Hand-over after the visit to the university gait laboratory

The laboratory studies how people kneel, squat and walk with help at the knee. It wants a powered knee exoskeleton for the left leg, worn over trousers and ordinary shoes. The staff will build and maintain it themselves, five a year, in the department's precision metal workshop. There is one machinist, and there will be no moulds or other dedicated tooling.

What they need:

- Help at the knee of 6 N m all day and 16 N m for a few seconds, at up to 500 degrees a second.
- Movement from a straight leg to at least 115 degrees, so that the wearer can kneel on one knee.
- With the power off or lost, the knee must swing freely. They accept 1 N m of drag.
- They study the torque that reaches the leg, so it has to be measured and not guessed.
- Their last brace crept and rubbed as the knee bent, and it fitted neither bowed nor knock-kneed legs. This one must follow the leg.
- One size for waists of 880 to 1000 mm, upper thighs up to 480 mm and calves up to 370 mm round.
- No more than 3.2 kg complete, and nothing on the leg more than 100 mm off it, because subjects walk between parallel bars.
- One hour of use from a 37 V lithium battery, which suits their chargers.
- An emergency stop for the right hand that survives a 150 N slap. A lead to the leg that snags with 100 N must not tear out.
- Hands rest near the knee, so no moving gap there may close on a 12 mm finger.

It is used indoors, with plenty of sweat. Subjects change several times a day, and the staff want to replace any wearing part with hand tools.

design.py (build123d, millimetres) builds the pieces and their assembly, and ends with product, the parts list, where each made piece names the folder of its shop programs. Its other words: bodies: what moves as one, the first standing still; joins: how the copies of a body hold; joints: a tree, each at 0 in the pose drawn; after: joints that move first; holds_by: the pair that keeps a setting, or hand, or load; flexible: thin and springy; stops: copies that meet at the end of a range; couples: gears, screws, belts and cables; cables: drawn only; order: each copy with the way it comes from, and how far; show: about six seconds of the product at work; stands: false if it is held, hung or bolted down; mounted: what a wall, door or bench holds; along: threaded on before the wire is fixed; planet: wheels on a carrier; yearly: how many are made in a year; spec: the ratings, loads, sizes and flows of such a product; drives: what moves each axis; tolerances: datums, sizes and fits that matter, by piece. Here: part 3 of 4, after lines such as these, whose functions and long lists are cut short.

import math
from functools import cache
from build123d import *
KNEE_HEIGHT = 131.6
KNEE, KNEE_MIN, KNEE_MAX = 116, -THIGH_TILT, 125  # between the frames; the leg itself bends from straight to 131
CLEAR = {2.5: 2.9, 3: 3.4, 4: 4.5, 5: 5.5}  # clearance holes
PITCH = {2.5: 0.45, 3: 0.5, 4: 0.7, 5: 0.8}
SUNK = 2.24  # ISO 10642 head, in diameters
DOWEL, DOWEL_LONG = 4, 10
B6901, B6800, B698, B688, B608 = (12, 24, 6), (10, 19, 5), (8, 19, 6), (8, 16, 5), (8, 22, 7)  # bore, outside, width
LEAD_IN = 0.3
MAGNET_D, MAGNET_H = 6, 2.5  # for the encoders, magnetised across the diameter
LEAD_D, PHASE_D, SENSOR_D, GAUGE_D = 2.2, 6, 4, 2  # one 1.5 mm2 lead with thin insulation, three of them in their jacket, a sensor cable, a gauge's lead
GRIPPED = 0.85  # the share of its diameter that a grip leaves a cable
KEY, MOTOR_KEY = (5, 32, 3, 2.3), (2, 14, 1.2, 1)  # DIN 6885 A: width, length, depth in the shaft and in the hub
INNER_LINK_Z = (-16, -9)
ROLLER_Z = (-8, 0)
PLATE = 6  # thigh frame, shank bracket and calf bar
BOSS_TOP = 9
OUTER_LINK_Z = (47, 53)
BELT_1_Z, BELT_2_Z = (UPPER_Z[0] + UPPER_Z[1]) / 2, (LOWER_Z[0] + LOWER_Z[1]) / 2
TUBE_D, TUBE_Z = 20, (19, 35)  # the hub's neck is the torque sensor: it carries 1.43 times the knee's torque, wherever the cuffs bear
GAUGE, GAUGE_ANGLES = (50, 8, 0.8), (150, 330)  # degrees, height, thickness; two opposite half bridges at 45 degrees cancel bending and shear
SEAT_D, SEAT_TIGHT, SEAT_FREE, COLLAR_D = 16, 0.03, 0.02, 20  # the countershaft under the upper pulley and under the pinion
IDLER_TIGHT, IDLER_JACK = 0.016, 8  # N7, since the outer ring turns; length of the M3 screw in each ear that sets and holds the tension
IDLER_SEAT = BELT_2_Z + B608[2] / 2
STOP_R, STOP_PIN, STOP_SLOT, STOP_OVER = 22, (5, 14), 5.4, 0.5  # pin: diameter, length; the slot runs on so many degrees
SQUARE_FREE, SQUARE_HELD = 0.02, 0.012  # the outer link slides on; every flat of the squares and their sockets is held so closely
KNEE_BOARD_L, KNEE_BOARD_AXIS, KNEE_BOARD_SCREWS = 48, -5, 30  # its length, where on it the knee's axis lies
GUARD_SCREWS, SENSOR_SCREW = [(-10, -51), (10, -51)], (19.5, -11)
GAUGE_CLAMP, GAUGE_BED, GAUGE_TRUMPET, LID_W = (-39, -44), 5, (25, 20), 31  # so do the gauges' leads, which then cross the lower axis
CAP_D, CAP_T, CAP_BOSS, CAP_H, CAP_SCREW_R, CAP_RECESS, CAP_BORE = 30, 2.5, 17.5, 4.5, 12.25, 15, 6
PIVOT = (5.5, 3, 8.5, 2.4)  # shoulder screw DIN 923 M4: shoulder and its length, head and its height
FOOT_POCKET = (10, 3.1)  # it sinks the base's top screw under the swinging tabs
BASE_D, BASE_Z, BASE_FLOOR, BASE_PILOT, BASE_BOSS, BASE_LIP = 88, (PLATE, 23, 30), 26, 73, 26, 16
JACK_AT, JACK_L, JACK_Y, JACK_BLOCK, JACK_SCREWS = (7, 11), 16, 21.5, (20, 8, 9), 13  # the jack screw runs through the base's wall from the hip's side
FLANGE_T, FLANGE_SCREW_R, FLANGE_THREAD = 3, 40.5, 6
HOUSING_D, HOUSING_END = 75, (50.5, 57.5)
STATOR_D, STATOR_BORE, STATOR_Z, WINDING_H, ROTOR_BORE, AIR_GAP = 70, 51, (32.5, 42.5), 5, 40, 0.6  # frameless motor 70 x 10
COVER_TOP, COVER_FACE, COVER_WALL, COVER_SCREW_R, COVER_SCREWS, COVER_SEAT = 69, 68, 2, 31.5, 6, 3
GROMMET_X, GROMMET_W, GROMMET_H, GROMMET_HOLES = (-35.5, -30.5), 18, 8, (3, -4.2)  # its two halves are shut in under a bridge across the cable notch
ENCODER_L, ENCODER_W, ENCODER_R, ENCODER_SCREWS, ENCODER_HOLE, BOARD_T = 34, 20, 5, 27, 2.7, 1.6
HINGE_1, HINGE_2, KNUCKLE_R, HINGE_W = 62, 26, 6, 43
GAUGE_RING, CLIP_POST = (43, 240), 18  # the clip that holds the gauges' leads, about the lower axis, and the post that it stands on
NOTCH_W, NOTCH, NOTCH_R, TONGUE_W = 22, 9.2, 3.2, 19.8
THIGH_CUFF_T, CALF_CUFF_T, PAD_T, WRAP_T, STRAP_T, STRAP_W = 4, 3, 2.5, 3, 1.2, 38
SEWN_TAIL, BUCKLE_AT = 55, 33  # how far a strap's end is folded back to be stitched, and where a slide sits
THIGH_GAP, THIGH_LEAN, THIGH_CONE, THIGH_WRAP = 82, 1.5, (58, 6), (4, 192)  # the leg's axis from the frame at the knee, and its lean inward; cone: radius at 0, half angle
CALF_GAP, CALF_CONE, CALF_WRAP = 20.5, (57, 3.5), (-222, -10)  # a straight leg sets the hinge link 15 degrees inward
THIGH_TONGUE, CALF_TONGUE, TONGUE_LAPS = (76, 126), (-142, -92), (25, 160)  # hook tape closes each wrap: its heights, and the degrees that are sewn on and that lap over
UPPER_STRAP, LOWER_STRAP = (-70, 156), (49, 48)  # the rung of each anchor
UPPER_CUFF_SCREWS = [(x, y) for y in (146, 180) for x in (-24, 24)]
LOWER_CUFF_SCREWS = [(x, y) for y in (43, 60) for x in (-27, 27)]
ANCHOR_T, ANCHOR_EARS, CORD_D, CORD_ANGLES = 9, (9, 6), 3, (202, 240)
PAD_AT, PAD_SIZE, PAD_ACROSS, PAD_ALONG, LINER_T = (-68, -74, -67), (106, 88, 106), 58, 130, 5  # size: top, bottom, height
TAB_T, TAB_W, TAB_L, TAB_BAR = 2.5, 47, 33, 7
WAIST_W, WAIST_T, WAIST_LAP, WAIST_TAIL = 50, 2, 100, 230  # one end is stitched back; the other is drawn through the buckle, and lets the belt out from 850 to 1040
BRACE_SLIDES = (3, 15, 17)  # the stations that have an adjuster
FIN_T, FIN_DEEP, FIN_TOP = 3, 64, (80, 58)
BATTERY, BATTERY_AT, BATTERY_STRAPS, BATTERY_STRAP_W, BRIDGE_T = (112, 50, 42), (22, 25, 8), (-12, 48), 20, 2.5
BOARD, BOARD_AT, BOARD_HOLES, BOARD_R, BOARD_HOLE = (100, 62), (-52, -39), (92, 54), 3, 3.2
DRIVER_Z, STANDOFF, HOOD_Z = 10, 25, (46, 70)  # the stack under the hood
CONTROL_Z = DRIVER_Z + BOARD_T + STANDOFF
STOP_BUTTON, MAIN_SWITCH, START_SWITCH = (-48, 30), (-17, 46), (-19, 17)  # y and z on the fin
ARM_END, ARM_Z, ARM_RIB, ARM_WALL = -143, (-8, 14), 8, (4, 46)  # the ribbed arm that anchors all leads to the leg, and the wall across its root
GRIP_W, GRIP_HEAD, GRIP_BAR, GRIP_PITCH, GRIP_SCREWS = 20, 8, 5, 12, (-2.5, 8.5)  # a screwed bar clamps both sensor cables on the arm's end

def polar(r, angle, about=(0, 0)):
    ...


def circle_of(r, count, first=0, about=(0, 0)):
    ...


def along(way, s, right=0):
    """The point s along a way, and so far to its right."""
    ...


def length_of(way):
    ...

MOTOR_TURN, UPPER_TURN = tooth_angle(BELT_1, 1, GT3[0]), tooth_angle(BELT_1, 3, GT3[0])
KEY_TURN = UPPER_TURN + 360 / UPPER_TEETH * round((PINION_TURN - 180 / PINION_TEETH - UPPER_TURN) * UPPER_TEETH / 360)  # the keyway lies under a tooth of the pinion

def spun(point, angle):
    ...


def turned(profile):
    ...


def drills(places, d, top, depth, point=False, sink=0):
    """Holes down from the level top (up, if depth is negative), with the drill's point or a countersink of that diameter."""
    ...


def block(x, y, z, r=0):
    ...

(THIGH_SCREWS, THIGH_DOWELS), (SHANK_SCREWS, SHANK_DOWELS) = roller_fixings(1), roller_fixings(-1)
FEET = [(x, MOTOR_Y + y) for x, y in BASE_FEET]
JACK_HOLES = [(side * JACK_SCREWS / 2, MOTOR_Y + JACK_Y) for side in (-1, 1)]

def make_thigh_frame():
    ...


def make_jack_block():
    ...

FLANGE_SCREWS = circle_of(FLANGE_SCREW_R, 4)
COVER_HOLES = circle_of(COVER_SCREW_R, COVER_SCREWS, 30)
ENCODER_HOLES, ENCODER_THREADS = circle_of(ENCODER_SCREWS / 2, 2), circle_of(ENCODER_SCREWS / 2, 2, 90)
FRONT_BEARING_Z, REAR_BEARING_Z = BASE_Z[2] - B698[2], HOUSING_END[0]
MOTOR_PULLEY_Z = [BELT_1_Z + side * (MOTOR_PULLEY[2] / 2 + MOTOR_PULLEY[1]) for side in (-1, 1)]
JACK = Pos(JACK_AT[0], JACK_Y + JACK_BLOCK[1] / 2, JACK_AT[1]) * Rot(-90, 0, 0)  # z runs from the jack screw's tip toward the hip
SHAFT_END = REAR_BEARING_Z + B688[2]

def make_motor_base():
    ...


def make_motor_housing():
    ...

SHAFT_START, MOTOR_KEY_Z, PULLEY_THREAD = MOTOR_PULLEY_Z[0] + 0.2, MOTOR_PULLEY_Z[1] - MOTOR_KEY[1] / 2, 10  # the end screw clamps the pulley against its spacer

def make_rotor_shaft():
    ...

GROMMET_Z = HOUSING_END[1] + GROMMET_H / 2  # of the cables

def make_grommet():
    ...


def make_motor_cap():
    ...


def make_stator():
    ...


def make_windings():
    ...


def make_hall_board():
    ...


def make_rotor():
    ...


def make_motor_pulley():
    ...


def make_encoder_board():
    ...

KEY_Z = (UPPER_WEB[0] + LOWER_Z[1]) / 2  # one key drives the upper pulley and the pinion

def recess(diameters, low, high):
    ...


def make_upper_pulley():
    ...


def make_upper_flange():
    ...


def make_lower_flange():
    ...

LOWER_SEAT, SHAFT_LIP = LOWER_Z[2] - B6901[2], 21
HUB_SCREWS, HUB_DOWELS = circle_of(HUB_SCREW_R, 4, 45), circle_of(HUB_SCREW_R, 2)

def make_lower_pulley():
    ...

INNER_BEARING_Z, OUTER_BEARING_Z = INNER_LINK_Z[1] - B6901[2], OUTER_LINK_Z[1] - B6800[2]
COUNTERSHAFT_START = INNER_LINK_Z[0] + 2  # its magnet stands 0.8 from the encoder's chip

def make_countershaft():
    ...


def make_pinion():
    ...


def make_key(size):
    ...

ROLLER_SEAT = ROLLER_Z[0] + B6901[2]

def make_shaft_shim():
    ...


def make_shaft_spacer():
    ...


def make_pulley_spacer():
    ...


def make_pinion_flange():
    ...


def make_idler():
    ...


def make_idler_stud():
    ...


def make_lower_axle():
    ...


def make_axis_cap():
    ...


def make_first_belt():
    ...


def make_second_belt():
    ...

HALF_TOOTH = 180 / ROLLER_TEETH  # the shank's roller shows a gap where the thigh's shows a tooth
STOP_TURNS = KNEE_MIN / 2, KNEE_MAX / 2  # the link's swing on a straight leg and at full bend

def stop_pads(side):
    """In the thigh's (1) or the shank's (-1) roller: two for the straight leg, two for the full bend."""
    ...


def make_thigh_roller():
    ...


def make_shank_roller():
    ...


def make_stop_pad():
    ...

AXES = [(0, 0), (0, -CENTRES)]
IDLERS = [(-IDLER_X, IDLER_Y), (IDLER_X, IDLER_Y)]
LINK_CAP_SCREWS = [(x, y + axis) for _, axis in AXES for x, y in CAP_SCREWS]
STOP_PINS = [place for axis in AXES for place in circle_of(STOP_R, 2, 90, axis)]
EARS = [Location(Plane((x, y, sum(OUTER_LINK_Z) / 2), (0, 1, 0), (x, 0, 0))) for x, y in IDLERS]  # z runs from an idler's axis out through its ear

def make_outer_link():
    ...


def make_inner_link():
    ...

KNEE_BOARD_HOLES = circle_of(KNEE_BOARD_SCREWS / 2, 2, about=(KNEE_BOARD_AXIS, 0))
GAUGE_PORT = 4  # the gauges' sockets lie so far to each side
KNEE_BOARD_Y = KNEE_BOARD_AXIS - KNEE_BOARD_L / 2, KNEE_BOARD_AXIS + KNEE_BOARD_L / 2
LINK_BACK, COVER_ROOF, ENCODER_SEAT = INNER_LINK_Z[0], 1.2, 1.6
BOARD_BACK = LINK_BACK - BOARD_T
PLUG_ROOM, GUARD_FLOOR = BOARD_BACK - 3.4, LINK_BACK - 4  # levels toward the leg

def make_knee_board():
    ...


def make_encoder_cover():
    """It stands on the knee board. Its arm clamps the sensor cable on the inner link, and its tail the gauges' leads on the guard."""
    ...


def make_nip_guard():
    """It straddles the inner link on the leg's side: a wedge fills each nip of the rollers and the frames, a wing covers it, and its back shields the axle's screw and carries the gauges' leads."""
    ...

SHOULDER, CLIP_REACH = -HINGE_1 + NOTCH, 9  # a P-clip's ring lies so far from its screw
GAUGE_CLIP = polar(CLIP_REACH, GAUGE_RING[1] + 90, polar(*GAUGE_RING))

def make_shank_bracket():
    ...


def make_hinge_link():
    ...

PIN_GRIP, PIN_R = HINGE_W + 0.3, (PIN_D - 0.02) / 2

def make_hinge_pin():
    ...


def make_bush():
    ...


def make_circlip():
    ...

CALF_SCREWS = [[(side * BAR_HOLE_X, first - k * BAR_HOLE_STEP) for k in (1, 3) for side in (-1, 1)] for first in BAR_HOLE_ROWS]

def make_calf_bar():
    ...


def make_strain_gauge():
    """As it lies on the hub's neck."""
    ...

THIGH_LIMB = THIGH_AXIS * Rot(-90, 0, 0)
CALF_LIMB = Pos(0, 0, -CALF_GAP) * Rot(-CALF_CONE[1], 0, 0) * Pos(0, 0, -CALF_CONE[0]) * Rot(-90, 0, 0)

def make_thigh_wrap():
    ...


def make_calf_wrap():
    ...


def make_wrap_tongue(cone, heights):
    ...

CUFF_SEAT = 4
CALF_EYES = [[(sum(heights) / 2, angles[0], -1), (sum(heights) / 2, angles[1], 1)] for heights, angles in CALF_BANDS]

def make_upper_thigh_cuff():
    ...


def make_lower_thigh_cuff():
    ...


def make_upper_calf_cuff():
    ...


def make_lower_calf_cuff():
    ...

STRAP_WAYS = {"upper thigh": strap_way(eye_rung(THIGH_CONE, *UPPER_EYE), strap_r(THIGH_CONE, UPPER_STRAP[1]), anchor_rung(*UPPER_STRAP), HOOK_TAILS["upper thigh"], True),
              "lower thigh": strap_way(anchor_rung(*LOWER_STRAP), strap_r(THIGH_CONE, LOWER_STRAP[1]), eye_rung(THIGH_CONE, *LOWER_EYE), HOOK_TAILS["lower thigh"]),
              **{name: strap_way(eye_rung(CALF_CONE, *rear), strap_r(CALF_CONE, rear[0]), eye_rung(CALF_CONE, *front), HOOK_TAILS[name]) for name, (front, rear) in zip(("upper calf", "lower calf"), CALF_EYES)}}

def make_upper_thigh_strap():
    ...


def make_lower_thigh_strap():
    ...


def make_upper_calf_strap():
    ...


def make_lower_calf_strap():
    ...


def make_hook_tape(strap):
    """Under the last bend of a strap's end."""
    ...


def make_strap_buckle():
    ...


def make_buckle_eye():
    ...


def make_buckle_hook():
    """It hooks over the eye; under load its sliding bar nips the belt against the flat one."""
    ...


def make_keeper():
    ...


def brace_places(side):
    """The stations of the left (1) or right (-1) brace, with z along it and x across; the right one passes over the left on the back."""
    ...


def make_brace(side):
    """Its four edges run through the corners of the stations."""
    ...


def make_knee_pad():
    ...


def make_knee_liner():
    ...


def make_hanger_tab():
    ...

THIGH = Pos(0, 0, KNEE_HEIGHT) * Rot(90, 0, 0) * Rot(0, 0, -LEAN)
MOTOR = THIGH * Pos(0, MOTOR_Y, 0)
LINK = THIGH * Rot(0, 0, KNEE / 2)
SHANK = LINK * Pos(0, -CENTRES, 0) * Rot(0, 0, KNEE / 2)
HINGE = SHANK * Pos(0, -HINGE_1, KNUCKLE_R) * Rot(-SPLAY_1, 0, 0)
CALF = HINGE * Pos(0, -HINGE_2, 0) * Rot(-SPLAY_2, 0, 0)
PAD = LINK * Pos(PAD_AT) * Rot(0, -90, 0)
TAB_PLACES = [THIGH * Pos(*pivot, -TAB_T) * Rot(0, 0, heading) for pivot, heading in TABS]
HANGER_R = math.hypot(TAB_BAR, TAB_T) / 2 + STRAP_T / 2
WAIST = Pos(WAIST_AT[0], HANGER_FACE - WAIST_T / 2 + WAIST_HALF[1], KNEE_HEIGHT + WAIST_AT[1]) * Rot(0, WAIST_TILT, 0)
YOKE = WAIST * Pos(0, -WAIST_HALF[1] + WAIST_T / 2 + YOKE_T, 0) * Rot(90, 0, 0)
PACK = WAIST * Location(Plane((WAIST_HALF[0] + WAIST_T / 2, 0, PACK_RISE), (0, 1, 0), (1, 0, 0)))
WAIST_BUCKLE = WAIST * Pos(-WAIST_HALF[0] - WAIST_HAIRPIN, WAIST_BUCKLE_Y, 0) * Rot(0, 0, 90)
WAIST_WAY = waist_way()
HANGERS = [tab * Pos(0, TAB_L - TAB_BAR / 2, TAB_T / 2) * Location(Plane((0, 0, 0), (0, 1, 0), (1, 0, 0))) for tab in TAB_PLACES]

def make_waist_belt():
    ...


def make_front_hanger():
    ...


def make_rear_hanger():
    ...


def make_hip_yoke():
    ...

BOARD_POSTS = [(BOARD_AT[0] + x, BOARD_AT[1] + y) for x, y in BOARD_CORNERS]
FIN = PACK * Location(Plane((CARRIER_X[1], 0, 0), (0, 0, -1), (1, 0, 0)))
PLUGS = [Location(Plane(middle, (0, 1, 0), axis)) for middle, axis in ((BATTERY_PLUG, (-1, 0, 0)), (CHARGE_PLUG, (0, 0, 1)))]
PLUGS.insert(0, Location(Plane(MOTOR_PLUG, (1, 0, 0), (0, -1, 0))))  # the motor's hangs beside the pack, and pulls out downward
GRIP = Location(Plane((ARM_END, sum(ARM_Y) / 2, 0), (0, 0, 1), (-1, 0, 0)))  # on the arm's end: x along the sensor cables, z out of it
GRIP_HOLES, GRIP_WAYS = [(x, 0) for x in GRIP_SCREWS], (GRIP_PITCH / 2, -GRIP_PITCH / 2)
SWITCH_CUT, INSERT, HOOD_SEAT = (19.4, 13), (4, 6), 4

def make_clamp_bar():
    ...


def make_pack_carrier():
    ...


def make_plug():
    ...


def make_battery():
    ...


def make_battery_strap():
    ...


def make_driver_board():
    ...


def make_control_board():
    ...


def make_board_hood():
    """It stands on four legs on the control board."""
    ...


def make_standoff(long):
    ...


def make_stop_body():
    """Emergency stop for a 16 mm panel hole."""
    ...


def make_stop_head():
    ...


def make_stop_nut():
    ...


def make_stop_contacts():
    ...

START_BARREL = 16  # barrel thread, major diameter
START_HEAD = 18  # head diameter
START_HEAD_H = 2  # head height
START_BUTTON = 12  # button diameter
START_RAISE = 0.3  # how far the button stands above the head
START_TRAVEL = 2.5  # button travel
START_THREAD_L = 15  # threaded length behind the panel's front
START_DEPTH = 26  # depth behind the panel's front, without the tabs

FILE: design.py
START_TABS = [[-4.0, 0], [0, 0], [4.0, 0], [0, -4.0], [0, 4.0]]  # tabs' places, x and y
START_TAB_L = 7  # tab length
START_NUT = 18  # nut across flats
START_PANEL = 2  # panel thickness for which the nut is drawn
START_RING = [14.4]  # diameter of the light ring, on lit sizes


def make_start_body():
    with BuildPart() as body:
        with Locations((0, 0, START_HEAD_H / 2)):
            Cylinder(START_HEAD / 2, START_HEAD_H)
        chamfer(body.edges().sort_by(Axis.Z)[-1], 0.8)
        with Locations((0, 0, -START_THREAD_L / 2)):
            Cylinder(START_BARREL / 2, START_THREAD_L)
        with Locations((0, 0, -START_DEPTH / 2)):
            Cylinder(START_BARREL / 2 - 1, START_DEPTH)  # plastic switch block
        with Locations(*[(x, y, -START_DEPTH - START_TAB_L / 2) for x, y in START_TABS]):
            Box(0.5, 2.2 if START_BARREL < 14 else 2.8, START_TAB_L)
        with Locations(*[Location((x, y, -START_DEPTH - START_TAB_L + 2), (0, 90, 0)) for x, y in START_TABS]):
            Cylinder(0.6, 1, mode=Mode.SUBTRACT)
        for ring in START_RING:  # light ring round the button
            with Locations((0, 0, START_HEAD_H)):
                Cylinder(ring / 2, 0.5, mode=Mode.SUBTRACT)
        with Locations((0, 0, START_HEAD_H - 2.6 - START_TRAVEL)):
            Cylinder(START_BUTTON / 2 + 0.1, 9, align=(Align.CENTER, Align.CENTER, Align.MIN), mode=Mode.SUBTRACT)
    return body.part


def make_start_button():
    with BuildPart() as button:
        with Locations((0, 0, START_HEAD_H - 2.5)):
            Cylinder(START_BUTTON / 2, 2.5 + START_RAISE, align=(Align.CENTER, Align.CENTER, Align.MIN))
        fillet(button.edges().sort_by(Axis.Z)[-1], 0.25)
    return button.part


def make_start_nut():
    with BuildPart() as nut:
        with BuildSketch(Plane.XY.offset(-START_PANEL)):
            RegularPolygon(START_NUT / 2, 6, major_radius=False)
            Circle(START_BARREL / 2 + 0.04, mode=Mode.SUBTRACT)
        extrude(amount=-3)
    return nut.part


def make_main_switch():
    with BuildPart() as switch:
        add([block((-10.5, 10.5), (-7.5, 7.5), (0, 2), 1), block((-9.55, 9.55), (-6.35, 6.35), (-12.5, 0))])
        with BuildSketch(Plane.XZ):
            Polygon((9.4, -FIN_T), (10.15, -FIN_T - 0.4), (9.4, -8), align=None)  # snap wedges
            mirror(about=Plane.YZ)
        extrude(amount=2.8, both=True)
        with BuildSketch(Plane.XZ):
            Polygon((-8, 2), (8, 2), (8, 5), (0, 2.6), (-8, 2.4), align=None)  # the rocker
        extrude(amount=5.5, both=True)
        with Locations((0, 0, -16), (7, 0, -16)):
            Box(0.8, 4.8, 7.5)  # tabs
    return switch.part


CLIP_R, CLIP_W, CLIP_TURN = SENSOR_D / 2 + 1, 6, 40  # the one on the motor is turned so far to the rear


def make_cable_clip():
    """P-clip for the knee's sensor cable or both gauges' leads, which run along y."""
    with BuildPart() as clip:
        with BuildSketch(Plane.XZ):
            with Locations((CLIP_REACH, CLIP_R)):
                Circle(CLIP_R)
            Rectangle(CLIP_REACH, 2, align=Align.MIN)
            with Locations((CLIP_REACH, CLIP_R)):
                Circle(GRIPPED * SENSOR_D / 2, mode=Mode.SUBTRACT)
        extrude(amount=CLIP_W / 2, both=True)
        add(drills([(0, 0)], CLIP_W, 0, -2))
        Cylinder(CLEAR[3] / 2, 5, mode=Mode.SUBTRACT)
    return clip.part


# ---- Standard parts
def with_socket(profile, flats, top, depth):
    with BuildPart() as screw:
        add(turned(profile))
        with BuildSketch(Plane.XY.offset(top)):
            RegularPolygon(flats / 2, 6, major_radius=False)
        extrude(amount=-depth, mode=Mode.SUBTRACT)
    return screw.part


def make_cap_screw(m, long):
    head, flats = {3: (5.5, 2.5), 4: (7, 3)}[m]
    return with_socket([(0, -long), (m / 2, -long, 0.12 * m), (m / 2, 0), (head / 2, 0), (head / 2, m, 0.1 * m), (0, m)], flats, m, 0.55 * m)


def make_button_screw(m, long):
    head, flats = {2.5: (4.7, 1.5), 3: (5.7, 2), 4: (7.6, 2.5), 5: (9.5, 3)}[m]
    high = 0.55 * m
    return with_socket([(0, -long), (m / 2, -long, 0.12 * m), (m / 2, 0), (head / 2, 0), (head / 2, 0.15 * high), (0.42 * head, 0.55 * high), (0.22 * head, high), (0, high)], flats, high, 0.6 * high)


def make_sunk_screw(m, long):
    return with_socket([(0, -long), (m / 2, -long, 0.1 * m), (m / 2, -0.62 * m), (SUNK * m / 2, 0), (0, 0)], {3: 2, 4: 2.5}[m], 0, 0.44 * m)


def make_set_screw(m, long):
    return with_socket([(0, -long), (m / 2, -long, 0.12 * m), (m / 2, 0), (0, 0)], m / 2, 0, 0.39 * long)


def make_shoulder_screw():
    shoulder, long, head, high = PIVOT
    with BuildPart() as screw:
        add(turned([(0, -PLATE), (2, -PLATE, 0.5), (2, 0), (shoulder / 2, 0), (shoulder / 2, long), (head / 2, long), (head / 2, long + high, 0.5), (0, long + high)]))
        with Locations((0, 0, long + high)):
            Box(head, 1.2, high, mode=Mode.SUBTRACT)  # slot
    return screw.part


def make_washer(bore, outside, thick):
    return recess((bore, outside), 0, thick)


def make_dowel(d, long):
    return turned([(0, 0), (d / 2, 0, d / 10), (d / 2, long, d / 10), (0, long)])


def make_insert():
    return recess((3, INSERT[0]), -INSERT[1], 0)


def make_magnet():
    return turned([(0, 0), (MAGNET_D / 2, 0, 0.25), (MAGNET_D / 2, MAGNET_H, 0.25), (0, MAGNET_H)])


def make_inner_ring(size):
    bore, outside, wide = size
    r = (bore + 0.32 * (outside - bore)) / 2
    return turned([(bore / 2, 0, LEAD_IN), (r, 0), (r, wide), (bore / 2, wide, LEAD_IN)])


def make_outer_ring(size):
    bore, outside, wide = size
    r = (bore + 0.32 * (outside - bore)) / 2 + 0.1
    return turned([(r, 0), (outside / 2, 0, LEAD_IN), (outside / 2, wide, LEAD_IN), (r, wide)])


def up(place, xy, z):
    """For a screw whose head faces +z, or a part that stands on z."""
    return place * Pos(*xy, z)


def down(place, xy, z):
    return place * Pos(*xy, z) * Rot(180, 0, 0)


def on_way(way, s):
    """A place on a strap, with x along it."""
    (x0, y0), (x1, y1) = along(way, s), along(way, s + 0.01)
    return Location((x0, y0, 0), (0, 0, math.degrees(math.atan2(y1 - y0, x1 - x0))))


O = (0, 0)
ROTOR = MOTOR * Rot(0, 0, MOTOR_TURN)
SHAFT = THIGH * Rot(0, 0, KEY_TURN)
PINS = [SHANK * Pos(0, -HINGE_1, KNUCKLE_R), CALF]
PINS = [pin * Pos(-PIN_GRIP / 2, 0, 0) * Rot(0, 90, 0) for pin in PINS]
KNEE_BOARD = down(LINK, (0, KNEE_BOARD_AXIS), INNER_LINK_Z[0]) * Rot(0, 0, 90)
MOTOR_CLIP = up(MOTOR, FLANGE_SCREWS[0], BASE_Z[2] + FLANGE_T) * Rot(0, 0, CLIP_TURN)
GAUGE_POST = down(SHANK, GAUGE_CLIP, 0) * Rot(0, 0, 90 - GAUGE_RING[1])
GAUGE_GRIP = up(GAUGE_POST, O, CLIP_POST)
GAUGES = [up(SHANK, O, sum(TUBE_Z) / 2) * Rot(0, 0, angle) for angle in GAUGE_ANGLES]
GROMMET = MOTOR * Location(Plane((GROMMET_X[0], 0, GROMMET_Z), (0, 1, 0), (1, 0, 0)))
BETWEEN = (STRAP_T + 0.1) / 2  # a buckle sits on two layers
STRAPS = {"upper thigh": up(THIGH * THIGH_LIMB, O, UPPER_STRAP[1]), "lower thigh": up(THIGH * THIGH_LIMB, O, LOWER_STRAP[1]),
          "upper calf": up(CALF * CALF_LIMB, O, CALF_EYES[0][0][0]), "lower calf": up(CALF * CALF_LIMB, O, CALF_EYES[1][0][0])}
KEEPERS = [length_of(WAIST_WAY[:4]) + 48, length_of(WAIST_WAY[:-6]) - 70, length_of(WAIST_WAY[:-6]) - WAIST_TAIL + 15]  # along the belt
STOP_AT, SWITCH_AT, START_AT = [FIN * Pos(-z, y, 0) for y, z in (STOP_BUTTON, MAIN_SWITCH, START_SWITCH)]

if __name__ == "__main__":
    inner = {size: make_inner_ring(size) for size in (B6901, B6800, B698, B688, B608)}
    outer = {size: make_outer_ring(size) for size in inner}
    roller_screw, dowel, magnet, clip, cap = make_sunk_screw(4, 14), make_dowel(DOWEL, DOWEL_LONG), make_magnet(), make_cable_clip(), make_axis_cap()
    small_screw, cuff_screw, calf_screw, m3_screw = make_button_screw(2.5, 8), make_button_screw(4, 10), make_button_screw(3, 10), make_cap_screw(3, 8)
    m4_washer, m5_washer, strap_buckle, grommet = make_washer(4.3, 9, 0.8), make_washer(5.3, 10, 1), make_strap_buckle(), make_grommet()
    shaft_seats = [(THIGH, ROLLER_Z[0]), (THIGH, BOSS_TOP - B6901[2]), (LINK, INNER_BEARING_Z)]
    assembly = Compound(children=[
        THIGH * make_thigh_frame(),  # Thigh frame-1
        THIGH * make_thigh_roller(),  # Thigh roller-1
        SHANK * Rot(0, 0, HALF_TOOTH) * make_shank_roller(),  # Shank roller-1
        *[down(place, xy, ROLLER_Z[0]) * roller_screw for place, screws in ((THIGH, THIGH_SCREWS), (SHANK, SHANK_SCREWS)) for xy in screws],  # Roller screw
        *[up(place, xy, -DOWEL_LONG / 2) * dowel for place, dowels in ((THIGH, THIGH_DOWELS), (SHANK, SHANK_DOWELS)) for xy in dowels],  # Dowel
        *[up(SHANK, xy, 0.2) * dowel for xy in HUB_DOWELS],  # Dowel
        *[up(place, xy, ROLLER_Z[0]) * make_stop_pad() for place, side in ((THIGH, 1), (SHANK, -1)) for xy in stop_pads(side)],  # Stop pad
        *[up(LINK, xy, LINK_BACK + 0.2) * make_dowel(*STOP_PIN) for xy in STOP_PINS],  # Stop pin
        up(MOTOR, (0, JACK_Y), PLATE) * make_jack_block(),  # Jack block-1
        *[down(THIGH, xy, 0) * make_sunk_screw(3, 12) for xy in JACK_HOLES],  # Jack block screw
        up(MOTOR * JACK, O, JACK_L) * make_set_screw(4, JACK_L),  # Jack screw-1
        MOTOR * make_motor_base(),  # Motor base-1
        *[down(THIGH, xy, z) * m4_washer for xy, z in zip(FEET, (FOOT_POCKET[1], 0, 0))],  # Base washer
        down(THIGH, FEET[0], FOOT_POCKET[1] - 0.8) * cuff_screw,  # Top base screw-1
        *[down(THIGH, xy, -0.8) * make_button_screw(4, 14) for xy in FEET[1:]],  # Base screw
        MOTOR * make_motor_housing(),  # Motor housing-1
        MOTOR_CLIP * clip,  # Cable clip-1
        up(MOTOR_CLIP, O, 2) * make_cap_screw(3, 12),  # Clip screw-1
        *[up(MOTOR, xy, BASE_Z[2] + FLANGE_T) * m3_screw for xy in FLANGE_SCREWS[1:]],  # Housing screw
        MOTOR * make_stator(),  # Motor stator-1
        MOTOR * make_windings(),  # Motor windings-1
        MOTOR * make_hall_board(),  # Motor Hall board-1
        ROTOR * make_rotor(),  # Motor rotor-1
        ROTOR * make_rotor_shaft(),  # Rotor shaft-1
        up(MOTOR, O, FRONT_BEARING_Z) * outer[B698],  # Front bearing outer-1
        up(MOTOR, O, FRONT_BEARING_Z) * inner[B698],  # Front bearing inner-1
        up(MOTOR, O, REAR_BEARING_Z) * outer[B688],  # Rear bearing outer-1
        up(MOTOR, O, REAR_BEARING_Z) * inner[B688],  # Rear bearing inner-1

        up(ROTOR, O, MOTOR_PULLEY_Z[1]) * make_pulley_spacer(),  # Pulley spacer-1
        ROTOR * Pos(B698[0] / 2 - MOTOR_KEY[2], 0, MOTOR_KEY_Z) * Rot(0, 90, 0) * make_key(MOTOR_KEY),  # Motor key-1
        ROTOR * make_motor_pulley(),  # Motor pulley-1
        down(ROTOR, O, MOTOR_PULLEY_Z[0]) * make_washer(3.2, 12, 1),  # Pulley washer-1
        down(ROTOR, O, MOTOR_PULLEY_Z[0] - 1) * calf_screw,  # Pulley screw-1
        down(ROTOR, O, SHAFT_END) * magnet,  # Magnet-1
        up(SHAFT, O, COUNTERSHAFT_START) * magnet,  # Magnet-2
        up(MOTOR, O, HOUSING_END[1]) * Rot(0, 0, -90) * make_encoder_board(),  # Encoder board-1
        KNEE_BOARD * make_knee_board(),  # Knee board-1
        *[up(MOTOR, xy, HOUSING_END[1] + BOARD_T) * small_screw for xy in ENCODER_THREADS],  # Encoder screw
        *[up(KNEE_BOARD, xy, BOARD_T + ENCODER_SEAT) * small_screw for xy in KNEE_BOARD_HOLES],  # Encoder screw
        down(LINK, SENSOR_SCREW, BOARD_BACK - ENCODER_SEAT) * small_screw,  # Encoder screw-5
        LINK * make_encoder_cover(),  # Encoder cover-1
        LINK * make_nip_guard(),  # Nip guard-1
        *[down(LINK, xy, GUARD_FLOOR - ENCODER_SEAT) * make_button_screw(2.5, 12) for xy in GUARD_SCREWS],  # Guard screw
        *[place * grommet for place in (GROMMET, down(GROMMET, O, GROMMET_X[1] - GROMMET_X[0]))],  # Grommet
        MOTOR * make_motor_cap(),  # Motor cap-1
        *[up(MOTOR, xy, HOUSING_END[1] + COVER_SEAT) * m3_screw for xy in COVER_HOLES],  # Motor cap screw
        up(THIGH, O, BELT_1_Z) * make_first_belt(),  # First belt-1
        up(LINK, O, BELT_2_Z) * make_second_belt(),  # Second belt-1
        SHAFT * make_countershaft(),  # Countershaft-1
        SHAFT * Pos(SEAT_D / 2 - KEY[2], 0, KEY_Z) * Rot(0, 90, 0) * make_key(KEY),  # Key-1
        SHAFT * make_upper_pulley(),  # Upper pulley-1
        SHAFT * make_upper_flange(),  # Upper flange-1
        SHAFT * make_pinion(),  # Pinion-1
        SHAFT * make_pinion_flange(),  # Pinion flange-1
        *[up(place, O, INNER_LINK_Z[1]) * make_shaft_shim() for place in (SHAFT, up(LINK, AXES[1], 0))],  # Shaft shim
        up(SHAFT, O, ROLLER_SEAT) * make_shaft_spacer(),  # Shaft spacer-1
        *[up(LINK, xy, OUTER_LINK_Z[1]) * make_washer(4.3, 12, 1) for xy in AXES],  # Shaft washer
        *[up(LINK, xy, OUTER_LINK_Z[1] + 1) * make_button_screw(4, 8) for xy in AXES],  # Shaft screw
        *[up(place, O, z) * outer[B6901] for place, z in shaft_seats],  # Shaft bearing outer
        *[up(place, O, z) * inner[B6901] for place, z in shaft_seats],  # Shaft bearing inner
        up(LINK, O, OUTER_BEARING_Z) * outer[B6800],  # Link bearing outer-1
        up(LINK, O, OUTER_BEARING_Z) * inner[B6800],  # Link bearing inner-1
        *[up(SHANK, O, z) * outer[B6901] for z in (LOWER_SEAT, ROLLER_Z[0])],  # Axle bearing outer
        *[up(SHANK, O, z) * inner[B6901] for z in (LOWER_SEAT, ROLLER_Z[0])],  # Axle bearing inner
        LINK * make_outer_link(),  # Outer link-1
        LINK * make_inner_link(),  # Inner link-1
        up(LINK, AXES[1], 0) * make_lower_axle(),  # Lower axle-1
        down(LINK, AXES[1], INNER_LINK_Z[0]) * make_washer(5.3, 15, 1),  # Axle washer-1
        down(LINK, AXES[1], INNER_LINK_Z[0] - 1) * make_button_screw(5, 10),  # Axle screw-1
        *[up(LINK, xy, OUTER_LINK_Z[1]) * cap for xy in AXES],  # Axis cap
        *[up(LINK, xy, OUTER_LINK_Z[1] + CAP_T) * small_screw for xy in LINK_CAP_SCREWS],  # Axis cap screw
        *[up(LINK, xy, 0) * make_idler() for xy in IDLERS],  # Idler
        *[up(LINK, xy, 0) * make_idler_stud() for xy in IDLERS],  # Idler stud
        *[up(LINK, xy, IDLER_SEAT - B608[2]) * outer[B608] for xy in IDLERS],  # Idler bearing outer
        *[up(LINK, xy, IDLER_SEAT - B608[2]) * inner[B608] for xy in IDLERS],  # Idler bearing inner
        *[down(LINK, xy, IDLER_SEAT - B608[2]) * m5_washer for xy in IDLERS],  # Idler washer
        *[up(LINK, xy, OUTER_LINK_Z[1]) * m5_washer for xy in IDLERS],  # Idler washer
        *[down(LINK, xy, IDLER_SEAT - B608[2] - 1) * make_button_screw(5, 8) for xy in IDLERS],  # Idler screw
        *[up(LINK, xy, OUTER_LINK_Z[1] + 1) * make_button_screw(5, 12) for xy in IDLERS],  # Stud screw
        *[up(LINK * ear, O, 5 / 2 + IDLER_JACK) * make_set_screw(3, IDLER_JACK) for ear in EARS],  # Idler jack screw
        SHANK * make_lower_pulley(),  # Lower pulley-1
        SHANK * make_lower_flange(),  # Lower flange-1
        SHANK * make_shank_bracket(),  # Shank bracket-1
        *[down(SHANK, xy, 0) * roller_screw for xy in HUB_SCREWS],  # Hub screw
        *[place * make_strain_gauge() for place in GAUGES],  # Strain gauge
        GAUGE_POST * make_standoff(CLIP_POST),  # Clip post-1
        GAUGE_GRIP * clip,  # Cable clip-2
        up(GAUGE_GRIP, O, 2) * make_button_screw(3, 8),  # Gauge clip screw-1
        HINGE * make_hinge_link(),  # Hinge link-1
        *[HINGE * Pos(side * NOTCH_W / 2, y, 0) * Rot(0, -side * 90, 0) * make_bush() for y in (0, -HINGE_2) for side in (-1, 1)],  # Hinge bush
        *[pin * make_hinge_pin() for pin in PINS],  # Hinge pin
        *[up(pin, O, PIN_GRIP + 0.05) * make_circlip() for pin in PINS],  # Circlip
        CALF * make_calf_bar(),  # Calf bar-1
        CALF * make_upper_calf_cuff(),  # Upper calf cuff-1
        CALF * make_lower_calf_cuff(),  # Lower calf cuff-1
        *[down(CALF, xy, -PLATE - CUFF_SEAT) * calf_screw for xy in CALF_SCREWS[0] + CALF_SCREWS[1]],  # Calf cuff screw
        CALF * CALF_LIMB * make_calf_wrap(),  # Calf wrap-1
        CALF * CALF_LIMB * make_wrap_tongue(CALF_CONE, CALF_TONGUE),  # Calf tongue-1
        STRAPS["upper calf"] * make_upper_calf_strap(),  # Upper calf strap-1
        STRAPS["lower calf"] * make_lower_calf_strap(),  # Lower calf strap-1
        THIGH * make_upper_thigh_cuff(),  # Upper thigh cuff-1
        THIGH * make_lower_thigh_cuff(),  # Lower thigh cuff-1
        *[down(THIGH, xy, -CUFF_SEAT) * cuff_screw for xy in UPPER_CUFF_SCREWS + LOWER_CUFF_SCREWS],  # Thigh cuff screw
        THIGH * THIGH_LIMB * make_thigh_wrap(),  # Thigh wrap-1
        THIGH * THIGH_LIMB * make_wrap_tongue(THIGH_CONE, THIGH_TONGUE),  # Thigh tongue-1
        STRAPS["upper thigh"] * make_upper_thigh_strap(),  # Upper thigh strap-1
        STRAPS["lower thigh"] * make_lower_thigh_strap(),  # Lower thigh strap-1
        STRAPS["upper thigh"] * make_hook_tape("upper thigh"),  # Upper thigh hook tape-1
        STRAPS["lower thigh"] * make_hook_tape("lower thigh"),  # Lower thigh hook tape-1
        STRAPS["upper calf"] * make_hook_tape("upper calf"),  # Upper calf hook tape-1
        STRAPS["lower calf"] * make_hook_tape("lower calf"),  # Lower calf hook tape-1
        STRAPS["upper thigh"] * on_way(STRAP_WAYS["upper thigh"], length_of(STRAP_WAYS["upper thigh"][:-8]) - BUCKLE_AT) * Pos(0, -BETWEEN, 0) * strap_buckle,  # Strap buckle-1
        *[place * Pos(BUCKLE_AT - 3, BETWEEN - HANGER_R, 0) * Rot(180, 0, 0) * strap_buckle for place in HANGERS],  # Strap buckle
        PAD * make_knee_pad(),  # Knee pad-1
        PAD * make_knee_liner(),  # Knee liner-1
        *[place * make_hanger_tab() for place in TAB_PLACES],  # Hanger tab
        *[down(place, O, TAB_T) * make_shoulder_screw() for place in TAB_PLACES],  # Tab screw
        HANGERS[0] * make_front_hanger(),  # Front hanger-1
        HANGERS[1] * make_rear_hanger(),  # Rear hanger-1
        YOKE * make_hip_yoke(),  # Hip yoke-1
        WAIST * make_waist_belt(),  # Waist belt-1
        WAIST_BUCKLE * make_buckle_hook(),  # Waist buckle-1
        WAIST_BUCKLE * make_buckle_eye(),  # Waist buckle eye-1
        *[WAIST * on_way(WAIST_WAY, s) * Pos(0, -(WAIST_T + 0.1) / 2, 0) * make_keeper() for s in KEEPERS],  # Belt keeper
        WAIST * make_brace(1),  # Left brace-1
        WAIST * make_brace(-1),  # Right brace-1
        *[WAIST * Location(brace_places(side)[k]) * Rot(0, -90, 0) * Rot(90 + 90 * side, 0, 0) * strap_buckle for side in (1, -1) for k in BRACE_SLIDES],  # Brace adjuster
        PACK * make_pack_carrier(),  # Pack carrier-1
        up(PACK, BATTERY_AT[:2], BATTERY_AT[2] + BATTERY[2] / 2) * make_battery(),  # Battery-1
        *[up(PACK, (x, BATTERY_AT[1]), BATTERY_AT[2] + (BATTERY[2] - BRIDGE_T) / 2) * Rot(0, 90, 0) * make_battery_strap() for x in BATTERY_STRAPS],  # Battery strap
        *[up(PACK, xy, DRIVER_Z) * make_insert() for xy in BOARD_POSTS],  # Insert
        *[up(PACK * GRIP, xy, 0) * make_insert() for xy in GRIP_HOLES],  # Insert
        PACK * GRIP * make_clamp_bar(),  # Clamp bar-1
        *[up(PACK * GRIP, xy, GRIP_BAR) * calf_screw for xy in GRIP_HOLES],  # Clamp screw
        up(PACK, BOARD_AT, DRIVER_Z) * make_driver_board(),  # Driver board-1
        *[up(PACK, xy, DRIVER_Z + BOARD_T) * make_standoff(STANDOFF) for xy in BOARD_POSTS],  # Standoff
        up(PACK, BOARD_AT, CONTROL_Z) * make_control_board(),  # Control board-1
        up(PACK, BOARD_AT, 0) * make_board_hood(),  # Board hood-1
        *[up(PACK, xy, CONTROL_Z + BOARD_T + HOOD_SEAT) * make_cap_screw(3, 12) for xy in BOARD_POSTS],  # Hood screw
        PACK * PLUGS[0] * make_plug(),  # Motor plug-1
        *[PACK * place * make_plug() for place in PLUGS[1:]],  # Power plug
        STOP_AT * make_stop_body(),  # Stop button body-1
        STOP_AT * make_stop_head(),  # Stop button head-1
        up(STOP_AT, O, 2 - FIN_T) * make_stop_nut(),  # Stop button nut-1
        STOP_AT * make_stop_contacts(),  # Stop button contacts-1
        START_AT * make_start_body(),  # Start button body-1
        START_AT * make_start_button(),  # Start button head-1
        up(START_AT, O, START_PANEL - FIN_T) * make_start_nut(),  # Start button nut-1
        SWITCH_AT * make_main_switch(),  # Main switch-1
    ])


def at(place, x=0, y=0, z=0):
    return [round(v, 3) for v in (place * Pos(x, y, z)).position]


def way(place, x, y, z):
    return [round(v, 5) for v in ((place * Pos(x, y, z)).position - place.position).normalized()]


def each(name, *numbers):
    return [f"{name}-{k}" for k in numbers]


def rings(bearing, k=1):
    return [f"{bearing} outer-{k}", f"{bearing} inner-{k}"]


def put(copies, coming=None, travel=30):
    step = {"put": [copies] if isinstance(copies, str) else copies}
    return step | {"from": coming, "travel": travel} if coming else step


def laid(copy, how="threaded"):
    return {"put": [copy], "in_place": how}


def group(name, *steps):
    return {"group": name, "steps": list(steps)}


def made(name, material, finish):
    return {name: {"folder": name.lower().replace(" ", "_"), "material": material, "finish": finish}}


def thread(d, start, end, male=False, pitch=None):
    return {"male": male, "d": d, "pitch": pitch or PITCH[d], "from": start, "to": end}


def cable(d, finish, *stretches):
    """Each stretch is a body, the place that its points are given in, and the points."""
    return {"d": d, "finish": finish, "through": [[body, at(place, *point)] for body, place, points in stretches for point in points]}


ALLOY, STEEL, PIN_STEEL, NYLON, CLOTH = "aluminium 7075-T6", "stainless steel 303", "stainless steel 420", "PA12", "fabric"
BLACK, GREY = "black anodised", "#c9ccd0 plastic"  # fits and the gauges' neck are masked
MOTOR_UNIT = "frameless brushless motor kit, stator 70 x 10, rotor bore 40, 48 V, 0.75 N m, 7.2 A, with Hall board and winding thermistor"
STOP_UNIT = "emergency stop button 16 mm, 30 mm head, twist release, 1 NC"
START_UNIT = "panel push button 16 mm, momentary, flush, 3 A, lit 12 V"
BUCKLE_UNIT = "quick-release hook buckle with sliding bar for 50 mm webbing, anodised aluminium"
BRACE_UNIT = "tool-belt braces, 38 mm webbing, crossed at the back, with length adjusters"
LEG_STRAPS = ("Upper thigh", "Lower thigh", "Upper calf", "Lower calf")
SLID_STRAPS = ("Upper thigh strap-1", "Front hanger-1", "Rear hanger-1")
MOTOR_RATED, MOTOR_RPM, BELTS_EFFICIENCY = 0.75, 2000, 0.9  # N m; speed on the battery's voltage
LINK_PEAK = 32  # N m, the controller's limit: 16 at the knee, for which the motor gives 2 at 19 A
IN_LINE = (-15, 13)  # the calf hinges on a straight leg
STRAIGHT, BENT = [turn - KNEE / 2 for turn in STOP_TURNS]  # the link swings half the knee's angle
OUT, IN = way(THIGH, 0, 0, 1), way(THIGH, 0, 0, -1)
REAR, FRONT = way(PACK, 0, 0, 1), way(PACK, 0, 0, -1)
ACROSS, BACK_ACROSS = way(FIN, 0, 0, 1), way(FIN, 0, 0, -1)
PLUG_COPIES = ["Motor plug-1", "Power plug-1", "Power plug-2"]

# ---- Cable ways
HIP = Pos(109, -4, KNEE_HEIGHT + 327) * Rot(90, 0, 0)  # the middle of the coil of spare lead on the waist belt
DRIVER, CONTROL = [PACK * Pos(*BOARD_AT, z + BOARD_T + 2.5) for z in (DRIVER_Z, CONTROL_Z)]
EDGE_X, EDGE_Y, SOCKET_DEEP = BOARD[0] / 2, BOARD[1] / 2, 13
SLEEVE = (6, 279, 12)  # the three phase leads run on in one jacket from here
RED, JET, WHITE = "#d8382c rubber", "black rubber", "white rubber"
COILS = [(WHITE, -3.5, (-12, -14), (34, 38), 13), (RED, 0, (3, 3), (43, 39), 8), (JET, 3.5, (4, 5), (48, 44), 4)]  # place in the plug, centre, radii, height
SERVICE_LOOPS, LOOP_Z = [((6, 4), 40), ((8, 3), 46)], (-3.5, 0.5)  # centre and radius of each; it rises so that it passes over itself
KNEE_LOOP = [(82, 156, 39), (115, 124, 44), (132, 86, 39), (124, 46, 19)], (43, -37, -16)  # on the thigh and on the link: 295 mm are free, and bend to 35 mm at least
SENSOR_LEVEL = LINK_BACK - GRIPPED * SENSOR_D / 2
GAUGE_BOW = (-16.1, -25.2), [(-1.5, -64), (-0.8, -54)]  # on the shank and on the link: each lead has 61 mm free, and bends to 25 mm at least
BATTERY_END = BATTERY_AT[0] + BATTERY[0] / 2


def coil(centre, radii, z):
    return [(*polar(radii[0] + (radii[1] - radii[0]) * a / 480, a + 30, centre), z + a / 160) for a in range(0, 481, 40)]


def through_grommet(k):
    return [(x, GROMMET_HOLES[k], GROMMET_Z) for x in (GROMMET_X[0] - 5, *GROMMET_X)]


def winding_lead(k):
    """From the end of the jacket over an arc of three diameters, through a hole of the housing, to the windings."""
    y, r = GROMMET_HOLES[0] + LEAD_D * (k - 1), 3 * LEAD_D
    arc = [polar(r, a, (GROMMET_X[1], GROMMET_Z - r)) for a in (60, 30, 0, -30)]
    return cable(LEAD_D, COILS[k][0], ("thigh", MOTOR, [through_grommet(0)[-1], *[(x, y, z) for x, z in arc], (-27.5, y, STATOR_Z[1] + WINDING_H)]))


def gauge_lead(k):
    """From a gauge round the hub's neck, over the bracket's front edge to its clip, in a free bow across the lower axis, and through the cover's clamp to the knee board."""
    side, (ring, ray), middle, clamped = 2 * k - 1, GAUGE_RING, sum(TUBE_Z) / 2, GUARD_FLOOR - GRIPPED * GAUGE_D / 2
    start, level = abs(GAUGE_ANGLES[k] - ray) - GAUGE[0] / 2, -CLIP_POST - CLIP_R
    spiral = [(*polar(r, ray + side * angle), z) for r, angle, z in ((TUBE_D / 2 + 1, start, middle), (12, 42, middle - 1), (16.5, 19, 22), (23, 8, 14), (32, 2.5, PLATE + 2))]
    edge = [(*spun((ring + out, side), ray), z) for out, z in ((2, PLATE + 1.5), (9, PLATE - 1.5), (12.5, -3), (12.5, level + 10), (9.5, level + 3))]
    return cable(GAUGE_D, JET, ("shank", SHANK, [*spiral, *edge, *[(*spun((ring + out, 0.8 * side), ray), level) for out in (CLIP_W / 2, -CLIP_W / 2)], (*spun(GAUGE_BOW[0], 1.7 * side), level)]),
                 ("link", LINK, [*[(x + side * GAUGE_D / 2, y, clamped) for x, y in GAUGE_BOW[1]], *[(side * GAUGE_D / 2, y, clamped) for y in GAUGE_CLAMP[::-1]],
                                 *[(side * GAUGE_PORT, KNEE_BOARD_Y[0] + y, BOARD_BACK - 1.5) for y in (-1, 1)]]))


def gripped(k):
    return "thigh", PACK * GRIP, [(x, GRIP_WAYS[k], 0) for x in (ARM_Z[1] + 4, *ARM_Z[::-1], ARM_Z[0] - 4)]


def service_loop(k):
    """A sensor cable's free turn over the hip. It lies behind the coil and outside its tie, and pays out when the wearer sits or squats."""
    centre, r = SERVICE_LOOPS[k]
    return "thigh", HIP, [(*polar(r, 270 - 30 * step, centre), LOOP_Z[0] + (LOOP_Z[1] - LOOP_Z[0]) * step / 10) for step in range(11)]


def pad_hole(x, y, above=0):
    return x, y, math.sqrt((math.sqrt(PAD_ACROSS**2 - x * x) + PAD_ALONG - PAD_ACROSS) ** 2 - y * y) - PAD_ALONG + above


def pad_cord(body, limb, eye, way, hole):
    """From a knot behind an eye of a cuff to a knot under the knee pad."""
    x, y, z = eye
    return cable(CORD_D, "#d8d4c8 fabric", (body, limb, [(x, y, z - 3 * way), (x, y, z + 4 * way)]), ("link", PAD, [pad_hole(hole[0], hole[1] + math.copysign(9, hole[1]), 4), pad_hole(*hole, 1), pad_hole(*hole, -4)]))


def held_flats(flats, place, levels):
    """The four flats of a square, as toleranced faces."""
    return [{"at": [*point, sum(levels) / 2], "place": SQUARE_HELD} for point in circle_of(flats / 2, 4, 0, place)]


product = {
    "name": "Powered knee exoskeleton",
    "yearly": 5,
    "pieces": {
        **{k: v for name in ("Thigh frame", "Thigh roller", "Shank roller", "Jack block", "Motor base", "Motor housing", "Rotor shaft", "Upper pulley", "Upper flange", "Lower pulley", "Lower flange",
                             "Pinion", "Pinion flange", "Outer link", "Inner link", "Idler", "Hinge link", "Calf bar") for k, v in made(name, ALLOY, BLACK).items()},
        **made("Shank bracket", ALLOY, BLACK), **made("Axis cap", ALLOY, BLACK),
        **{k: v for name in ("Countershaft", "Lower axle", "Shaft shim", "Shaft spacer", "Pulley spacer", "Idler stud") for k, v in made(name, STEEL, "stainless steel").items()},
        **made("Hinge pin", PIN_STEEL, "stainless steel"),
        **{k: v for name in ("Upper thigh cuff", "Lower thigh cuff", "Upper calf cuff", "Lower calf cuff") for k, v in made(name, NYLON, "white plastic").items()},
        **{k: v for name in ("Motor cap", "Knee pad", "Pack carrier", "Clamp bar", "Board hood") for k, v in made(name, NYLON, GREY).items()},
        **made("Encoder cover", NYLON, "black plastic"), **made("Nip guard", NYLON, "black plastic"), **made("Grommet", "rubber NBR", "black rubber"),
        **made("Hanger tab", "acetal (POM)", "#27405e plastic"), **made("Hip yoke", CLOTH, "black fabric"),
        **{k: v for name in ("Thigh wrap", "Calf wrap", "Upper thigh strap", "Lower thigh strap", "Upper calf strap", "Lower calf strap", "Front hanger", "Rear hanger")
           for k, v in made(name, CLOTH, "black fabric").items()},
        **made("Waist belt", CLOTH, "#8a8c8e fabric"),
        **made("Encoder board", "FR4", "green"), **made("Knee board", "FR4", "green"), **made("Driver board", "FR4", "green"), **made("Control board", "FR4", "blue"),
        "Motor stator": {"bought": MOTOR_UNIT, "material": "laminated silicon steel", "finish": "steel", "grams": 89.2},
        "Motor windings": {"bought": MOTOR_UNIT, "material": "copper, potted", "finish": "copper", "grams": 102.9},
        "Motor rotor": {"bought": MOTOR_UNIT, "material": "steel ring with neodymium magnets", "finish": "nickel", "grams": 71.6},
        "Motor Hall board": {"bought": MOTOR_UNIT, "material": "copper wire in ptfe, glass-epoxy board", "finish": "green", "grams": 2.88},
        "Motor pulley": {"bought": "timing pulley 3GT, 19 teeth, 12 mm belt, bore 8, keyway", "material": "aluminium 7075", "finish": BLACK, "grams": 7.3},
        "First belt": {"bought": "high-torque timing belt 3GT (GT3 class), 12 wide, endless, 540 long, 180 teeth", "material": "rubber CR with glass cords and nylon facing", "finish": "black rubber", "grams": 18, "flexible": True},
        "Second belt": {"bought": "high-capacity timing belt 5GT (EV5GT class), 20 wide, endless, 320 long, 64 teeth", "material": "rubber HNBR with high-strength glass cords and nylon facing", "finish": "black rubber", "grams": 26, "flexible": True},
        **{f"{name} {ring}": {"bought": f"BEARING {size}"}
           for name, size in (("Front bearing", 698), ("Rear bearing", 688), ("Shaft bearing", 6901), ("Axle bearing", 6901), ("Link bearing", 6800), ("Idler bearing", 608))
           for ring in ("outer", "inner")},
        **{name: {"bought": size} | ({"finish": "stainless steel"} if "screw" in name or name in ("Dowel", "Circlip") else {}) for name, size in {
            "Roller screw": "ISO10642 M4x14", "Hub screw": "ISO10642 M4x14", "Jack block screw": "ISO10642 M3x12", "Jack screw": "ISO4026 M4x16", "Pulley screw": "ISO7380 M3x10",
            "Base screw": "ISO7380 M4x14", "Top base screw": "ISO7380 M4x10", "Base washer": "ISO7089 M4", "Clip screw": "ISO4762 M3x12", "Housing screw": "ISO4762 M3x8", "Motor cap screw": "ISO4762 M3x8",
            "Encoder screw": "ISO7380 M2.5x8", "Axis cap screw": "ISO7380 M2.5x8", "Shaft screw": "ISO7380 M4x8", "Axle screw": "ISO7380 M5x10", "Idler screw": "ISO7380 M5x8",
            "Stud screw": "ISO7380 M5x12", "Idler jack screw": "ISO4026 M3x8", "Idler washer": "ISO7089 M5", "Calf cuff screw": "ISO7380 M3x10", "Thigh cuff screw": "ISO7380 M4x10",
            "Guard screw": "ISO7380 M2.5x12", "Clamp screw": "ISO7380 M3x10", "Gauge clip screw": "ISO7380 M3x8", "Hood screw": "ISO4762 M3x12", "Dowel": "ISO2338 4x10", "Circlip": "DIN6799 5", "Insert": "INSERT M3x6", "Magnet": "MAGNET 6x2.5"}.items()},
        "Shaft washer": {"bought": "large or penny washer ISO7093 M4, 12 x 1, zinc steel", "material": "steel", "finish": "zinc steel", "grams": 0.8},
        "Axle washer": {"bought": "large or penny washer ISO7093 M5, 15 x 1, zinc steel", "material": "steel", "finish": "zinc steel", "grams": 1.2},
        "Pulley washer": {"bought": "penny washer M3, 12 x 1, zinc steel", "material": "steel", "finish": "zinc steel", "grams": 0.8},
        "Tab screw": {"bought": "slotted pan head screw with shoulder DIN 923 M4 x 3", "material": "stainless steel", "finish": "stainless steel", "grams": 2.1, "threads": [thread(4, [0, 0, 0], [0, 0, -PLATE], True)]},
        "Key": {"bought": "parallel key DIN 6885 A 5 x 5 x 32, stainless", "material": "stainless steel", "finish": "stainless steel", "grams": 6},
        "Motor key": {"bought": "parallel key DIN 6885 A 2 x 2 x 14, stainless", "material": "stainless steel", "finish": "stainless steel", "grams": 0.4},
        "Stop pin": {"bought": "hardened dowel pin ISO 8734 5 m6 x 14, martensitic stainless", "material": "stainless steel 420, hardened and ground", "finish": "stainless steel", "grams": 2.1},
        "Stop pad": {"bought": "round rubber cord NBR 90 Shore A, 4 mm, cut to 8", "material": "rubber NBR", "finish": "black rubber", "grams": 0.12},
        "Hinge bush": {"bought": "flanged plain bush 6 x 8 x 10, flange 12, plastic", "material": "self-lubricating polymer", "finish": "dark grey plastic", "grams": 0.4},
        "Strain gauge": {"bought": "foil strain gauge for torque, half bridge 2 x 1 kilohm at 45 degrees, sealed, with screened lead and plug", "material": "polyimide foil under silicone", "finish": "#b9772f plastic", "grams": 0.1},
        "Cable clip": {"bought": "P-clip 4 mm, nylon, M3", "material": "PA6", "finish": "white plastic", "grams": 0.4},
        "Strap buckle": {"bought": "three-bar slide buckle for 38 mm webbing", "material": "acetal", "finish": "black plastic", "grams": 4},
        "Waist buckle": {"bought": BUCKLE_UNIT, "material": "aluminium", "finish": "aluminium", "grams": 14},
        "Waist buckle eye": {"bought": BUCKLE_UNIT, "material": "aluminium", "finish": "aluminium", "grams": 6},
        "Belt keeper": {"bought": "elastic keeper for 50 mm webbing", "material": CLOTH, "finish": "black fabric", "grams": 0.5},
        **{f"{side} brace": {"bought": BRACE_UNIT, "material": CLOTH, "finish": "black fabric", "grams": 36} for side in ("Left", "Right")},
        "Brace adjuster": {"bought": BRACE_UNIT, "material": "acetal", "finish": "black plastic", "grams": 4},
        **{f"{name} hook tape": {"bought": "sew-on hook tape, 38 wide, cut to 45", "material": CLOTH, "finish": "black fabric", "grams": 0.6} for name in LEG_STRAPS},
        **{f"{name} tongue": {"bought": "sew-on hook tape, 50 wide, cut to length", "material": CLOTH, "finish": "black fabric", "grams": 3.2} for name in ("Thigh", "Calf")},
        "Battery strap": {"bought": "back-to-back hook and loop strap, 20 x 230", "material": CLOTH, "finish": "black fabric", "grams": 2.5},
        "Knee liner": {"bought": "self-adhesive EVA foam knee pad liner, 5 mm", "material": "foam", "finish": "black foam", "grams": 3},
        "Battery": {"bought": "lithium polymer battery 10S 37 V 2.2 Ah, with protection board, balancer and thermistor", "material": "lithium cells in shrink sleeve", "finish": "#b4b8bc plastic", "grams": 490},
        "Motor plug": {"bought": "three-pole plug and socket, 30 A, keyed", "material": "PA6 with gilt brass pins", "finish": "#f0b429 plastic", "grams": 7},
        "Power plug": {"bought": "XT60 plug and socket, 30 A", "material": "PA6 with gilt brass pins", "finish": "#f0b429 plastic", "grams": 7},
        **{name: {"bought": f"brass spacer M3, {long} long, male and female", "material": "brass", "finish": "brass", "grams": grams,
                  "threads": [thread(3, [0, 0, 0], [0, 0, -6], True), thread(3, [0, 0, long], [0, 0, long - 8])]} for name, long, grams in (("Standoff", STANDOFF, 5.3), ("Clip post", CLIP_POST, 3.8))},
        "Stop button body": {"bought": STOP_UNIT, "material": "pa6", "finish": "black plastic", "grams": 5, "threads": [thread(16, [0, 0, -9.5], [0, 0, -0.5], True, 1)]},
        "Stop button head": {"bought": STOP_UNIT, "material": "pa6", "finish": "red plastic", "grams": 6},
        "Stop button nut": {"bought": STOP_UNIT, "material": "pa6", "finish": "grey plastic", "grams": 1.5, "threads": [thread(16, [0, 0, -5.9], [0, 0, -2], False, 1)]},
        "Stop button contacts": {"bought": STOP_UNIT, "material": "pa6", "finish": "grey plastic", "grams": 5},
        "Start button body": {"bought": START_UNIT, "material": "stainless steel 304", "finish": "stainless steel", "grams": 13.7, "threads": [thread(16, [0, 0, 0], [0, 0, -15], True, 1)]},
        "Start button head": {"bought": START_UNIT, "material": "stainless steel 304", "finish": "stainless steel", "grams": 2.3},
        "Start button nut": {"bought": START_UNIT, "material": "nickel brass", "finish": "nickel", "grams": 2.4, "threads": [thread(16, [0, 0, -2], [0, 0, -5], False, 1)]},
        "Main switch": {"bought": "rectangular rocker switch 21 x 15, cut-out 19.2 x 13, 1-pole, 10 A", "material": "pa6", "finish": "black plastic", "grams": 4},
    },

    # The waist belt, its braces and the pack ride on the trunk and the knee pad hangs on its cords; they count to the thigh and the link
    "bodies": {
        "thigh": ["Thigh frame-1"],
        "link": ["Outer link-1", "Inner link-1", "Lower axle-1", "Shaft shim-2", *each("Stop pin", 1, 2, 3, 4), "Axle washer-1", "Axle screw-1", "Second belt-1", "Knee board-1", "Encoder cover-1", "Knee pad-1", "Knee liner-1",
                 "Shaft bearing outer-3", "Link bearing outer-1", *each("Axle bearing inner", 1, 2), *each("Encoder screw", 3, 4, 5), *each("Axis cap", 1, 2), *each("Axis cap screw", *range(1, 9)),
                 *each("Idler stud", 1, 2), *each("Idler bearing inner", 1, 2), *each("Idler washer", 1, 2, 3, 4), *each("Idler screw", 1, 2), *each("Stud screw", 1, 2),
                 *each("Idler jack screw", 1, 2), "Shaft washer-2", "Shaft screw-2", "Nip guard-1", *each("Guard screw", 1, 2)],
        "shank": ["Shank bracket-1", "Shank roller-1", "Lower pulley-1", "Lower flange-1", "Hinge pin-1", "Circlip-1", *each("Roller screw", 5, 6, 7, 8), *each("Dowel", 3, 4, 5, 6), *each("Hub screw", 1, 2, 3, 4),
                  *each("Axle bearing outer", 1, 2), *each("Stop pad", 5, 6, 7, 8), *each("Strain gauge", 1, 2), "Clip post-1", "Cable clip-2", "Gauge clip screw-1"],
        "hinge link": ["Hinge link-1", *each("Hinge bush", 1, 2, 3, 4)],
        "calf": ["Calf bar-1", "Hinge pin-2", "Circlip-2", "Calf wrap-1", "Calf tongue-1", *[f"{name} {piece}-1" for name in LEG_STRAPS[2:] for piece in ("cuff", "strap", "hook tape")], *each("Calf cuff screw", *range(1, 9))],
        "countershaft": ["Countershaft-1", "Key-1", "Upper pulley-1", "Upper flange-1", "Pinion-1", "Pinion flange-1", "Shaft spacer-1", "Shaft washer-1", "Shaft screw-1", "Magnet-2", "Link bearing inner-1", "Shaft shim-1",
                         *each("Shaft bearing inner", 1, 2, 3)],
        "rotor": ["Rotor shaft-1", "Motor rotor-1", "Motor pulley-1", "Motor key-1", "Pulley spacer-1", "Pulley washer-1", "Pulley screw-1", "Magnet-1", "Front bearing inner-1", "Rear bearing inner-1"],
        "front idler": ["Idler-1", "Idler bearing outer-1"],
        "rear idler": ["Idler-2", "Idler bearing outer-2"],
        "start button": ["Start button head-1"],
    },
    "joins": [
        *[[f"Dowel-{k}", plate, "press"] for k, plate in enumerate(["Thigh frame-1"] * 2 + ["Shank bracket-1"] * 4, 1)],
        *[[ring, seat, "press"] for ring, seat in (
            ("Front bearing outer-1", "Motor base-1"), ("Front bearing inner-1", "Rotor shaft-1"), ("Rear bearing inner-1", "Rotor shaft-1"),
            ("Shaft bearing outer-1", "Thigh roller-1"), ("Shaft bearing outer-2", "Thigh roller-1"), ("Shaft bearing outer-3", "Inner link-1"), ("Link bearing outer-1", "Outer link-1"),
            ("Axle bearing outer-1", "Lower pulley-1"), ("Axle bearing outer-2", "Shank roller-1"), ("Idler bearing outer-1", "Idler-1"), ("Idler bearing outer-2", "Idler-2"))],
        *[[ring, "Countershaft-1", "press"] for ring in ["Upper pulley-1", *each("Shaft bearing inner", 1, 2, 3)]],
        *[[part, "Inner link-1", "press"] for part in ["Lower axle-1", *each("Stop pin", 1, 2, 3, 4)]],
        ["Upper flange-1", "Upper pulley-1", "press"], ["Lower flange-1", "Lower pulley-1", "press"],
        *[[bush, "Hinge link-1", "press"] for bush in each("Hinge bush", 1, 2, 3, 4)],
        *[[insert, "Pack carrier-1", "press"] for insert in each("Insert", *range(1, 7))],  # knurled, and melted in with a hot tip
        ["Motor stator-1", "Motor housing-1", "glue"], ["Motor windings-1", "Motor stator-1", "glue"], ["Motor Hall board-1", "Motor windings-1", "glue"],  # the last two come potted
        ["Motor rotor-1", "Rotor shaft-1", "glue"], ["Magnet-1", "Rotor shaft-1", "glue"], ["Magnet-2", "Countershaft-1", "glue"],
        *[[f"Stop pad-{k}", roller, "glue"] for k, roller in enumerate(["Thigh roller-1"] * 4 + ["Shank roller-1"] * 4, 1)],
        *[[gauge, "Lower pulley-1", "glue"] for gauge in each("Strain gauge", 1, 2)],
        ["Knee liner-1", "Knee pad-1", "glue"],
        *[[f"{name.split()[1].title()} wrap-1", f"{name} cuff-1", "glue"] for name in LEG_STRAPS],  # contact cement
